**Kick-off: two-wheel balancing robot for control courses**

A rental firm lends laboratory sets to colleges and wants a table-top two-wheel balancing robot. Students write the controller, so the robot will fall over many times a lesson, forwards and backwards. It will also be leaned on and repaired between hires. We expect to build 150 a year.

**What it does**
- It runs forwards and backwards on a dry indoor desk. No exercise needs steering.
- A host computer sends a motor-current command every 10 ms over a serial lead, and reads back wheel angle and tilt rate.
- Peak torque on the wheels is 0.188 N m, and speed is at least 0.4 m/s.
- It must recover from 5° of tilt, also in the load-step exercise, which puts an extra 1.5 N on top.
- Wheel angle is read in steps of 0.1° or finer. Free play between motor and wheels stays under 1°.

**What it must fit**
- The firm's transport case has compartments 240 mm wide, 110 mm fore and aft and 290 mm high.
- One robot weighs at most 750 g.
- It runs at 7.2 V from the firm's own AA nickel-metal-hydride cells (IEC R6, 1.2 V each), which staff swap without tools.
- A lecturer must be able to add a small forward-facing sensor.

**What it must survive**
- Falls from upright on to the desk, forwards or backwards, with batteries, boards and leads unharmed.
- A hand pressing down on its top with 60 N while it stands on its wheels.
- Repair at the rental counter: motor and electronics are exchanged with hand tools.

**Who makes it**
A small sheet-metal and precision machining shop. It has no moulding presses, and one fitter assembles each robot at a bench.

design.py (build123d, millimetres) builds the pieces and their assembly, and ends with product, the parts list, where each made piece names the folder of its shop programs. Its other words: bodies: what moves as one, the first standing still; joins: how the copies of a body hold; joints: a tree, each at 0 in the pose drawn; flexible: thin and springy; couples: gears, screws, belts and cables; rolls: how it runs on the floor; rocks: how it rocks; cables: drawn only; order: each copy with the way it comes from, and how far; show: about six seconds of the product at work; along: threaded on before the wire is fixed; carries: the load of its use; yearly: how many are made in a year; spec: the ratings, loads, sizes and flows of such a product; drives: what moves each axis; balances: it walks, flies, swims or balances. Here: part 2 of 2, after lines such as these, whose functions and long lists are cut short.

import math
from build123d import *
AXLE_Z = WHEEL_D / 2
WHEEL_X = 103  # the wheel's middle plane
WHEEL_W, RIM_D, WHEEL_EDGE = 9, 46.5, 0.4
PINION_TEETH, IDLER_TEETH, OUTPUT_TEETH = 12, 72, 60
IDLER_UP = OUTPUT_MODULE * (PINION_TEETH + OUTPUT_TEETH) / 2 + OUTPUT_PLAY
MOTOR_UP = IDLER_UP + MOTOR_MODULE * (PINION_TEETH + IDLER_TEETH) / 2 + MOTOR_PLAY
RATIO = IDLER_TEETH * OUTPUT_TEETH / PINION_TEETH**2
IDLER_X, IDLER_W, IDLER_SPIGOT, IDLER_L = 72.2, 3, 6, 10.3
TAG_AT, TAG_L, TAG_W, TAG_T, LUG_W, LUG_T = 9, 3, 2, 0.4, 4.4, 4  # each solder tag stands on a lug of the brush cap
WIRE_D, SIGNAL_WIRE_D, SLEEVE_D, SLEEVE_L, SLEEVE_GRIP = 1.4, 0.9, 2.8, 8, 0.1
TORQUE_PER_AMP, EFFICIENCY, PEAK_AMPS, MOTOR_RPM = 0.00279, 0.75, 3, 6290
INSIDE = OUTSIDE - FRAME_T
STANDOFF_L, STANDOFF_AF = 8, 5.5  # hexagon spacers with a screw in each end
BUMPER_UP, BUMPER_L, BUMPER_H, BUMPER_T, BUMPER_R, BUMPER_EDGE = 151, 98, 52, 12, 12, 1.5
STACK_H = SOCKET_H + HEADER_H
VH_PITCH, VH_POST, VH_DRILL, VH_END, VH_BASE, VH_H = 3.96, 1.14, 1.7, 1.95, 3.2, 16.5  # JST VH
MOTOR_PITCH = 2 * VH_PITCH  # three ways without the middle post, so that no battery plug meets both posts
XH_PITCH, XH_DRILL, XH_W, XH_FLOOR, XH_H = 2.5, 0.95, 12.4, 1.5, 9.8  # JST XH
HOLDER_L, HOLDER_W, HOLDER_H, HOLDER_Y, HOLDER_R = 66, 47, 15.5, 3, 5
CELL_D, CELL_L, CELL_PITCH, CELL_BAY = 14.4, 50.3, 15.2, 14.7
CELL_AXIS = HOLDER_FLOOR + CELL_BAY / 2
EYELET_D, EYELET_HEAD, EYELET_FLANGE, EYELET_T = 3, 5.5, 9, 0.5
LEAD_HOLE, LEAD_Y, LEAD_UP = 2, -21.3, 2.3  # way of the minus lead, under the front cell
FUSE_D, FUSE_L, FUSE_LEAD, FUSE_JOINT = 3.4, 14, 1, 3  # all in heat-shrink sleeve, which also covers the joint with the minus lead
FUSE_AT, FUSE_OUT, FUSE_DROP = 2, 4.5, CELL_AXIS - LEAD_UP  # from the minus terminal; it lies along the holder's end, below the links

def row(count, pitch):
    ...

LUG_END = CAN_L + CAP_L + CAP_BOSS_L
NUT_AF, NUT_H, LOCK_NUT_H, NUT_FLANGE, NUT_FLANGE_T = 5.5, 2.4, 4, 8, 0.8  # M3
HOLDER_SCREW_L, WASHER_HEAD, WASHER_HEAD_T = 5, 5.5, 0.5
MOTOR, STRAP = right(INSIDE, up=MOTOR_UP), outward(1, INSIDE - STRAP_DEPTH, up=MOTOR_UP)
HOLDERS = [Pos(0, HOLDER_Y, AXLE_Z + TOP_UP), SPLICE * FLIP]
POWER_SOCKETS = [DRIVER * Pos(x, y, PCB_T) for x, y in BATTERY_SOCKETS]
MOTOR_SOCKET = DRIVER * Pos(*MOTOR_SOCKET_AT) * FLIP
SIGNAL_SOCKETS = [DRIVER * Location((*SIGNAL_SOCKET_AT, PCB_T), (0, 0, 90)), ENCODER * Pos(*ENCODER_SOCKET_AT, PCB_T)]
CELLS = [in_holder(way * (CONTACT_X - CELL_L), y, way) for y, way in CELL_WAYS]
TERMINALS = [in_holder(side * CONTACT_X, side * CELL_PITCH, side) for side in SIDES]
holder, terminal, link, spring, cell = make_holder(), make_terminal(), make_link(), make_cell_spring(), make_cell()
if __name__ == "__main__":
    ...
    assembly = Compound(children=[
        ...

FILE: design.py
        *[HOLDERS[0] * spot * cell for spot in CELLS],  # Upper cell
        *[HOLDERS[1] * spot * cell for spot in CELLS],  # Lower cell
    ])


def spots(*points):
    """Points given by x, y and height above the axle."""
    return [Vector(x, y, AXLE_Z + up) for x, y, up in points]


def on(place, *points):
    return [(place * Pos(*point)).position for point in points]


def twisted(points, count, radius, turns, steps):
    """The ways of count leads that are twisted round a line."""
    line, across, strands = Edge.make_spline(points), Vector(1, 1, 1), [[] for _ in range(count)]
    for share in (k / steps for k in range(steps + 1)):
        along = line % share
        across = (across - along * across.dot(along)).normalized()
        for lead, strand in enumerate(strands):
            angle = 2 * math.pi * (lead / count + turns * share)
            strand.append(line @ share + (across * math.cos(angle) + along.cross(across) * math.sin(angle)) * radius)
    return strands


def cable(d, colour, points):
    padded = [points[0], *points, points[-1]]
    ways = [((b - p).normalized() + (p - a).normalized() if a != p != b else b - a).normalized() for a, p, b in zip(padded, points, padded[2:])]
    return {"d": d, "finish": f"{colour} plastic",
            "through": [["body", [round(v, 2) for v in p], [round(v, 3) for v in way]] for p, way in zip(points, ways)]}


def into_plug(place, x, height):
    return on(place, (x, 0, height + 3), (x, 0, height - 1.5))


def battery_leads(holder_place, socket_place, way):
    end = HOLDER_L / 2
    plus = on(holder_place, (-end - EYELET_T, -CELL_PITCH, CELL_AXIS), (-end - 4, -CELL_PITCH - 0.5, CELL_AXIS))
    minus = on(holder_place * TERMINALS[1], *[(x - FUSE_AT - FUSE_L, -FUSE_DROP, FUSE_OUT) for x in (FUSE_JOINT, 0, -2)])
    minus += on(holder_place, (end + 5, LEAD_Y + 10, LEAD_UP), (end + 5.5, LEAD_Y + 2.5, LEAD_UP), (end, LEAD_Y, LEAD_UP),
                (end - 4, LEAD_Y, LEAD_UP), (4 - end, LEAD_Y, LEAD_UP), (-end - 1, LEAD_Y, LEAD_UP))
    strands = twisted(way, 2, WIRE_D / 2, 1.5, steps=14)
    return [cable(WIRE_D, colour, start + strand + into_plug(socket_place, x, VH_H))
            for colour, start, strand, x in zip(("red", "black"), (plus, minus), strands, row(2, VH_PITCH))]


def motor_leads():
    strands = twisted(spots((8, 24, 94), (8, 26, 84), (6, 22, 68), (2, 16, 48), (-1, 12, 37)), 2, WIRE_D / 2, 2, steps=12)
    tails = [on(MOTOR, *[(x, 0, -LUG_END - z) for z in (SLEEVE_L + 2, SLEEVE_L, TAG_L)]) for x in row(2, 2 * TAG_AT)]
    ways = [spots((0, 9, 29), (5, 5, 28), (9, 3, 34), (13, 1, 43)), spots((1, 8, 31), (9, 3, 29))]
    return [cable(WIRE_D, colour, into_plug(MOTOR_SOCKET, x, VH_H)[::-1] + strand + way + tail)
            for colour, x, strand, way, tail in zip(("red", "blue"), row(2, MOTOR_PITCH), strands, ways, tails)]


def encoder_leads():
    way = spots((58, -23, 92), (60, -23, 82), (60, -14, 64), (57, 0, 55), (55, 11, 54), (58, 11, 60), (64, 4, 63), (69, 2, 63),
                (78, 2, 65), (92, 5, 67), (102, 10, 63))
    return [cable(SIGNAL_WIRE_D, colour, into_plug(SIGNAL_SOCKETS[0], x, XH_H)[::-1] + strand + into_plug(SIGNAL_SOCKETS[1], x, XH_H))
            for colour, x, strand in zip(("green", "white", "green", "grey"), row(4, XH_PITCH), twisted(way, 4, 0.7, 1, steps=24))]


def copies(name, count):
    return [f"{name}-{k}" for k in range(1, count + 1)]


def pairs(first, second, how):
    return [[a, b, how] for a, b in zip(first, second)]


def put(names, way=None, travel=30):
    step = {"put": [names] if isinstance(names, str) else names}
    return {**step, "from": way, "travel": travel} if way else step


def holder_parts(k):
    """The copies that make up the upper (1) or lower (2) holder."""
    return [f"Battery holder-{k}", *copies("Holder terminal", 2 * k)[-2:], *copies("Holder link", 2 * k)[-2:], *copies("Holder spring", 3 * k)[-3:]]


def thread(d, pitch, start, end, male=False):
    return {"male": male, "d": d, "pitch": pitch, "from": start, "to": end}


LEFT, RIGHT, FRONT, REAR, ABOVE, BELOW = [-1, 0, 0], [1, 0, 0], [0, -1, 0], [0, 1, 0], [0, 0, 1], [0, 0, -1]
SHEET, ACETAL, ALUMINIUM = "aluminium 5052-H32", "acetal (POM)", "aluminium 6061-T6"
MOTOR_NAME = "brushed DC motor 3 V 2 W, 2.79 mNm/A, round can 24.2, knurled 2 mm shaft"
BEARING_NAME = "flanged ball bearing MF95ZZ 5 x 9 x 3"
HOLDER_NAME = "battery holder for 3 AA cells, 3.6 V 3 A"
CELL_DROP = 12  # a lower cell is then clear of its clips, and passes over the sensor plate
RATED_TORQUE = TORQUE_PER_AMP * RATIO * EFFICIENCY

product = {
    "name": "Two-wheel balancing robot",
    "yearly": 150,
    "pieces": {
        "Frame": {"folder": "frame", "material": SHEET, "finish": "anodised aluminium"},
        "Splice plate": {"folder": "splice_plate", "material": SHEET, "finish": "aluminium"},
        "Sensor plate": {"folder": "sensor_plate", "material": SHEET, "finish": "aluminium"},
        "Pad": {"folder": "pad", "material": "foam", "finish": "dark grey rubber"},
        "Motor strap": {"folder": "motor_strap", "material": SHEET, "finish": "aluminium"},
        "Motor cushion": {"folder": "motor_cushion", "material": "foam", "finish": "dark grey rubber"},
        "Carrier": {"folder": "carrier", "material": SHEET, "finish": "aluminium"},
        "Bumper": {"folder": "bumper", "material": "ABS", "finish": "black plastic"},
        "Bumper block": {"folder": "bumper_block", "material": "ABS", "finish": "black plastic"},
        "Axle": {"folder": "axle", "material": "stainless steel 420", "finish": "stainless steel"},
        "Collar": {"folder": "collar", "material": "free-cutting steel 11SMnPb30", "finish": "blackened steel"},
        "Hub": {"folder": "hub", "material": ALUMINIUM, "finish": "aluminium"},
        "Wheel": {"folder": "wheel", "material": ACETAL, "finish": "black plastic"},
        "Output gear": {"folder": "output_gear", "material": ACETAL, "finish": "white plastic"},
        "Idler gear": {"folder": "idler_gear", "material": ACETAL, "finish": "white plastic"},
        "Idler pinion": {"folder": "idler_pinion", "material": "brass C360", "finish": "brass"},
        "Motor pinion": {"folder": "motor_pinion", "material": "brass C360", "finish": "brass"},
        "Idler stud": {"folder": "idler_stud", "material": "stainless steel 420", "finish": "stainless steel"},
        "Disc hub": {"folder": "disc_hub", "material": ALUMINIUM, "finish": "aluminium"},
        "Code disc": {"folder": "code_disc", "material": "stainless steel 304", "finish": "stainless steel"},
        "Encoder bridge": {"folder": "encoder_bridge", "material": ALUMINIUM, "finish": "aluminium"},
        "Driver board": {"folder": "driver_board", "material": "FR4", "finish": "#1d6f78 plastic"},
        "Processor board": {"folder": "processor_board", "material": "FR4", "finish": "#2a93a8 plastic"},
        "Encoder board": {"folder": "encoder_board", "material": "FR4", "finish": "#1d6f78 plastic"},
        "Motor can": {"bought": MOTOR_NAME, "material": "steel", "finish": "zinc steel", "grams": 33},
        "Motor cap": {"bought": MOTOR_NAME, "material": "PA6", "finish": "#a8a59c plastic", "grams": 2},
        "Motor rotor": {"bought": MOTOR_NAME, "material": "steel", "finish": "stainless steel", "grams": 1.3},
        "Tag sleeve": {"bought": "polyolefin heat-shrink sleeve 3.2, cut to length", "material": "HDPE", "finish": "black plastic"},
        "Bearing outer ring": {"bought": BEARING_NAME, "material": "steel", "finish": "steel", "grams": 0.5},
        "Bearing inner ring": {"bought": BEARING_NAME, "material": "steel", "finish": "steel", "grams": 0.15},
        "Tyre": {"bought": "nitrile drive ring 70 Shore A, 40 x 3 when free", "material": "rubber NBR", "finish": "black rubber", "grams": 1.2},
        "Encoder sensor": {"bought": "two-channel photo-interrupter for a 100-line disc, 5 V", "material": "PC", "finish": "black plastic", "grams": 0.6},
        "Stack socket": {"bought": "pin socket 2 x 20, 2.54 mm, 3 A", "material": "PBT-GF30", "finish": "black plastic", "grams": 3},
        "Stack header": {"bought": "pin header 2 x 20, 2.54 mm, 3 A", "material": "PBT-GF30", "finish": "dark grey plastic", "grams": 2.3},
        "Power socket": {"bought": "JST B2P-VH connector, 10 A", "material": "PA6", "finish": "white plastic", "grams": 0.6},
        "Power plug": {"bought": "JST VHR-2N plug with crimp contacts, 10 A", "material": "PA6", "finish": "white plastic", "grams": 0.8},
        "Motor socket": {"bought": "JST B2P3-VH connector, 10 A", "material": "PA6", "finish": "white plastic", "grams": 0.8},
        "Motor plug": {"bought": "JST VHR-3N plug with two crimp contacts, 10 A", "material": "PA6", "finish": "white plastic", "grams": 1},
        "Signal socket": {"bought": "JST B4B-XH-A connector, 3 A", "material": "PA6", "finish": "white plastic", "grams": 0.4},
        "Signal plug": {"bought": "JST XHP-4 plug with crimp contacts, 3 A", "material": "PA6", "finish": "white plastic", "grams": 0.5},
        "Battery holder": {"bought": HOLDER_NAME, "material": "PP", "finish": "black plastic", "grams": 8.5},
        "Holder terminal": {"bought": HOLDER_NAME, "material": "brass", "finish": "nickel", "grams": 0.3},
        "Holder link": {"bought": HOLDER_NAME, "material": "brass", "finish": "nickel", "grams": 0.7},
        "Holder spring": {"bought": HOLDER_NAME, "material": "spring steel", "finish": "nickel", "grams": 0.3, "flexible": True},
        "Holder fuse": {"bought": "axial-lead fuse 3 A, body 7 x 2.8, in heat-shrink sleeve", "material": "HDPE", "finish": "black plastic", "grams": 0.4},
        # NiMH, 1.2 V, 1300 mAh
        "Upper cell": {"bought": "CELL AA", "finish": "#8fbbe4 paint", "grams": 23},
        "Lower cell": {"bought": "CELL AA", "finish": "#4a4f58 paint", "grams": 23},
        "Standoff": {"bought": "hexagon spacer M3 x 8, 5.5 across flats, female both ends", "material": "aluminium", "finish": "aluminium",
                     "threads": [thread(3, 0.5, [0, 0, 0], [0, 0, STANDOFF_L])]},
        "Spacer": {"bought": "hexagon spacer M2 x 11, female both ends", "material": "brass", "finish": "brass", "grams": 1,
                   "threads": [thread(2, 0.4, [0, 0, 0], [0, 0, STACK_H])]},
        # The bumpers have nylon-insert nuts; all other threads get medium thread locker
        "Plate screw": {"bought": "ISO7045 M2x5"},
        "Plate nut": {"bought": "ISO4032 M2"},
        "Strap screw": {"bought": "ISO7045 M2x4"},
        "Splice screw": {"bought": "ISO10642 M2x4"},
        # Drawn to 0.08 N m, which puts 10 MPa on a holder's floor
        "Holder screw": {"bought": "washer-head screw M2 x 5, head 5.5", "material": "steel", "finish": "zinc steel",
                         "threads": [thread(2, 0.4, [0, 0, 0], [0, 0, -HOLDER_SCREW_L], male=True)]},
        "Standoff screw": {"bought": "ISO7045 M3x5"},
        "Spacer screw": {"bought": "ISO7045 M2x5"},
        "Processor screw": {"bought": "ISO7045 M2x5", "finish": "blackened steel"},
        "Bridge screw": {"bought": "ISO7045 M2x16"},
        "Encoder screw": {"bought": "ISO7045 M2x18"},
        "Driver screw": {"bought": "ISO7045 M3x5"},
        "Bumper screw": {"bought": "ISO7045 M3x25"},
        "Bumper nut": {"bought": "ISO10511 M3"},
        "Stud nut": {"bought": "hexagon flange nut M3, DIN 6923", "material": "steel", "finish": "blackened steel",
                     "threads": [thread(3, 0.5, [0, 0, 0], [0, 0, LOCK_NUT_H])]},
        "Hub screw": {"bought": "ISO4026 M3x4"},
        "Collar screw": {"bought": "ISO4026 M2x3"},
        "Disc hub screw": {"bought": "ISO4026 M2x3"},
        "Idler clip": {"bought": "DIN6799 3.2"},
    },
    "bodies": {
        "body": ["Frame-1"],
        "wheels": ["Axle-1", "Output gear-1", *copies("Hub", 3), *copies("Hub screw", 3), *copies("Wheel", 2), *copies("Tyre", 4),
                   *copies("Collar", 2), *copies("Collar screw", 2), *copies("Bearing inner ring", 2)],
        "idler": ["Idler pinion-1", "Idler gear-1"],
        "rotor": ["Motor rotor-1", "Motor pinion-1", "Disc hub-1", "Disc hub screw-1", "Code disc-1"],
    },
    "joins": [
        ["Pad-1", "Sensor plate-1", "glue"],
        ["Motor cushion-1", "Motor strap-1", "glue"],
        ["Code disc-1", "Disc hub-1", "glue"],
        # Removable retaining compound, which sets with the axle in place. The collars locate the right bearing; the axle slides in the left one
        *pairs(copies("Bearing outer ring", 2), ["Frame-1"] * 2, "glue"),
        *pairs(["Wheel-1", "Output gear-1", "Wheel-2"], copies("Hub", 3), "press"),
        # The tyres grip by their own stretch
        *pairs(copies("Tyre", 4), ["Wheel-1", "Wheel-1", "Wheel-2", "Wheel-2"], "press"),
        ["Idler gear-1", "Idler pinion-1", "press"],
        ["Motor pinion-1", "Motor rotor-1", "press"],
        *pairs(copies("Tag sleeve", 2), ["Motor cap-1"] * 2, "press"),  # shrunk on
        ["Idler clip-1", "Idler stud-1", "snap"],
        *pairs([*copies("Stack socket", 2), *copies("Power socket", 2), "Motor socket-1", "Signal socket-1"], ["Driver board-1"] * 6, "solder"),
        *pairs(copies("Stack header", 2), ["Processor board-1"] * 2, "solder"),
        *pairs(["Encoder sensor-1", "Signal socket-2"], ["Encoder board-1"] * 2, "solder"),
        *pairs(copies("Holder fuse", 2), ["Holder terminal-2", "Holder terminal-4"], "solder"),  # the minus terminals
        *pairs(copies("Power plug", 2), copies("Power socket", 2), "snap"),
        ["Motor plug-1", "Motor socket-1", "snap"],
        *pairs(copies("Signal plug", 2), copies("Signal socket", 2), "press"),
        *pairs(copies("Upper cell", 3), ["Battery holder-1"] * 3, "snap"),
        *pairs(copies("Lower cell", 3), ["Battery holder-2"] * 3, "snap"),
    ],
    "joints": [
        {"name": "wheel", "type": "hinge", "on": "body", "moves": "wheels", "at": [0, 0, AXLE_Z], "axis": RIGHT},
        {"name": "idler", "type": "hinge", "on": "body", "moves": "idler", "at": [IDLER_X, 0, AXLE_Z + IDLER_UP], "axis": RIGHT},
        {"name": "motor", "type": "hinge", "on": "body", "moves": "rotor", "at": [INSIDE, 0, AXLE_Z + MOTOR_UP], "axis": RIGHT},
    ],
    "couples": [
        {"follows": "idler", "drive": "wheel", "ratio": -OUTPUT_TEETH / PINION_TEETH, "between": ["Idler pinion-1", "Output gear-1"]},
        {"follows": "motor", "drive": "idler", "ratio": -IDLER_TEETH / PINION_TEETH, "between": ["Motor pinion-1", "Idler gear-1"]},
    ],
    # Rated at 1 A, peak at the 3 A limit. The teeth and the idler's pin run in plastic-safe grease
    "drives": [{"joint": "wheel", "by": ["Motor can-1", "Motor rotor-1"], "rated": round(RATED_TORQUE, 3),
                "peak": round(PEAK_AMPS * RATED_TORQUE, 3), "speed": round(6 * MOTOR_RPM / RATIO), "brake": False}],
    "balances": True,
    "rolls": {"along": FRONT, "wheels": [["wheel", *copies("Tyre", 4)]], "driven_by": "wheel"},
    # The passive tilt axis has no stop: the frame clears the floor to 33 degrees, and a fall ends on the bumpers
    "rocks": {"axis": RIGHT, "centre": [0, 0, AXLE_Z], "range": [-30, 30]},
    # Rails: 7.2 V from two holders in series, each with a 3 A fuse at its minus terminal,
    #        through the driver board's 2.5 A resettable fuse and the power switch, which is also the stop;
    #        the holders and their plugs are alike, and either takes either power socket;
    #        5 V, 0.15 A from the driver board's low-dropout regulator, behind a diode and reservoir of its own; it holds down to 5.5 V
    #        of the cells, and goes through the stacking headers to the processor board.
    # Motor: H-bridge Q1 to Q4 of the driver board. Whatever the program does, comparators chop it at 3 A (1.5 A from the cells),
    #        at a rectified mean of 1.1 A after a second of that, steady or reversing, and at a mean of 3.7 V;
    #        red and blue leads of AWG 22 from the motor socket at the rear, soldered to the tags.
    # Encoder: 5 V, ground, A and B on four leads between the signal sockets, through the upright, then to the processor's interrupt inputs.
    # Gyro, its reference and the current shunt: on the driver board, through their amplifiers to the processor's converter.
    # Host: its serial lead is the user's, and plugs into J2 of the processor board.
    "cables": [
        *battery_leads(HOLDERS[0], POWER_SOCKETS[0], spots((-45, -19, 224), (-56, -27, 217), (-63, -27, 204), (-63, -24, 176),
                                                           (-60, -24, 156), (-48, -27, 150), (-34, -29, 149), (-23, -29, 145))),
        *battery_leads(HOLDERS[1], POWER_SOCKETS[1], spots((45, -18, 207), (54, -17, 201), (61, -21, 194), (55, -27, 188),
                                                           (32, -27, 181), (21, -28, 168), (18, -29, 156), (19, -28, 147))),
        *motor_leads(),
        *encoder_leads(),
    ],
    "order": [
        put("Frame-1"),
        put("Splice plate-1", BELOW),
        put(copies("Splice screw", 4), ABOVE),
        {"group": "upper holder", "steps": [put(holder_parts(1)), put("Holder fuse-1", RIGHT, 10)]},
        put("@upper holder", ABOVE),
        put(copies("Holder screw", 2), ABOVE),
        {"group": "lower holder", "steps": [put(holder_parts(2)), put("Holder fuse-2", LEFT, 10)]},
        put("@lower holder", BELOW),
        put(copies("Holder screw", 4)[2:], BELOW),
        {"group": "carrier", "steps": [put("Carrier-1"), put(copies("Standoff", 4), FRONT, 15), put(copies("Standoff screw", 4), REAR, 15)]},
        put("@carrier", FRONT, 50),
        {"group": "sensor plate", "steps": [put("Sensor plate-1"), put("Pad-1", FRONT)]},
        put("@sensor plate", FRONT, 40),
        put(copies("Plate nut", 8)[:4], RIGHT, 5),
        put(copies("Plate screw", 8)[:4], LEFT),
        put(copies("Plate nut", 8)[4:], LEFT, 5),
        put(copies("Plate screw", 8)[4:], RIGHT),
        # The axle passes through the empty seats; the bearings slide on from its ends, and it holds them in line while they set
        put("Collar-1", FRONT),
        put("Axle-1", LEFT, 220),
        put(["Bearing outer ring-1", "Bearing inner ring-1"], LEFT, 45),
        put(["Bearing outer ring-2", "Bearing inner ring-2"], RIGHT, 45),
        put("Collar-2", RIGHT, 45),
        put(copies("Collar screw", 2), REAR),
        put("Stud nut-1", LEFT, 10),
        put("Idler stud-1", RIGHT),
        # The motor goes in with its pinion on, and comes out so once the strap's two screws and the disc hub's are undone
        {"group": "motor", "steps": [put(["Motor can-1", "Motor cap-1", "Motor rotor-1"]), put("Motor pinion-1", RIGHT)]},
        put("@motor", LEFT, 25),
        {"group": "strap", "steps": [put("Motor strap-1"), put("Motor cushion-1", RIGHT, 40)]},
        put("@strap", LEFT, 50),
        put(copies("Strap screw", 2), LEFT, 50),
        put(copies("Tag sleeve", 2), LEFT, 10),
        {"group": "idler", "steps": [put("Idler pinion-1"), put("Idler gear-1", LEFT, 10)]},
        put("@idler", RIGHT),
        {"group": "code wheel", "steps": [put("Disc hub-1"), put("Code disc-1", RIGHT, 10)]},
        put("@code wheel", RIGHT),
        put("Disc hub screw-1", ABOVE, 10),
        {"group": "output", "steps": [put("Hub-2"), put("Output gear-1", LEFT, 10)]},
        put("@output", RIGHT, 40),
        put("Hub screw-2", REAR),
        put("Idler clip-1", FRONT, 15),
        put("Encoder bridge-1", RIGHT),
        put(copies("Bridge screw", 2), RIGHT),
        {"group": "encoder", "steps": [put("Encoder board-1"), put("Encoder sensor-1", LEFT, 10), put("Signal socket-2", RIGHT, 10)]},
        put("@encoder", ABOVE),
        put(copies("Encoder screw", 2), RIGHT),
        {"group": "left wheel", "steps": [put("Hub-1"), put("Wheel-1", LEFT, 15), put("Tyre-1", RIGHT, 15), put("Tyre-2", LEFT, 15)]},
        put("@left wheel", LEFT),
        {"group": "right wheel", "steps": [put("Hub-3"), put("Wheel-2", RIGHT, 15), put("Tyre-3", LEFT, 15), put("Tyre-4", RIGHT, 15)]},
        put("@right wheel", RIGHT),
        put(["Hub screw-1", "Hub screw-3"], REAR),
        {"group": "driver", "steps": [
            put("Driver board-1"),
            put([*copies("Stack socket", 2), *copies("Power socket", 2), "Signal socket-1"], FRONT, 15),
            put("Motor socket-1", REAR, 15),
            put(copies("Spacer", 4), FRONT, 15),
            put(copies("Spacer screw", 4), REAR, 15),
        ]},
        {"group": "processor", "steps": [put("Processor board-1"), put(copies("Stack header", 2), REAR, 15)]},
        *[step for k, way, back in ((1, LEFT, RIGHT), (2, RIGHT, LEFT)) for step in (
            put(f"Bumper block-{k}", way),
            put(f"Bumper-{k}", way),
            put(copies("Bumper screw", 2 * k)[-2:], way),
            put(copies("Bumper nut", 2 * k)[-2:], back, 5),
        )],
        put("@driver", FRONT, 50),
        put(copies("Driver screw", 4), FRONT),
        put("@processor", FRONT),
        put(copies("Processor screw", 4), FRONT),
        put(["Power plug-1", "Power plug-2", "Signal plug-1"], FRONT),
        put("Motor plug-1", REAR),
        put("Signal plug-2", RIGHT),
        put(copies("Upper cell", 3), ABOVE, 16),
        *[{"put": [f"Lower cell-{k}"], "path": [[0, 0, -CELL_DROP], [0, 50 * way, 0]]} for k, way in ((2, 1), (1, -1), (3, 1))],
    ],
    "show": [
        {"move": {"rock": 5}, "seconds": 0.5},
        {"move": {"wheel": 180, "rock": -4}, "seconds": 1.5},
        {"move": {"wheel": -180, "rock": 4}, "seconds": 2.5},
        {"move": {"wheel": 0, "rock": 0}, "seconds": 1.5},
    ],
    "carries": [{"on": ["Frame-1"], "newtons": 1.5}],  # the 155 g of the load-step exercise
    "spec": {"grams": 587,
             "volts": 7.2, "size": [2 * WHEEL_X + WHEEL_W, BUMPER_L, 260],
             "loads": [{"joint": "wheel", "newton_metres": round(PEAK_AMPS * RATED_TORQUE, 3)}]},
}
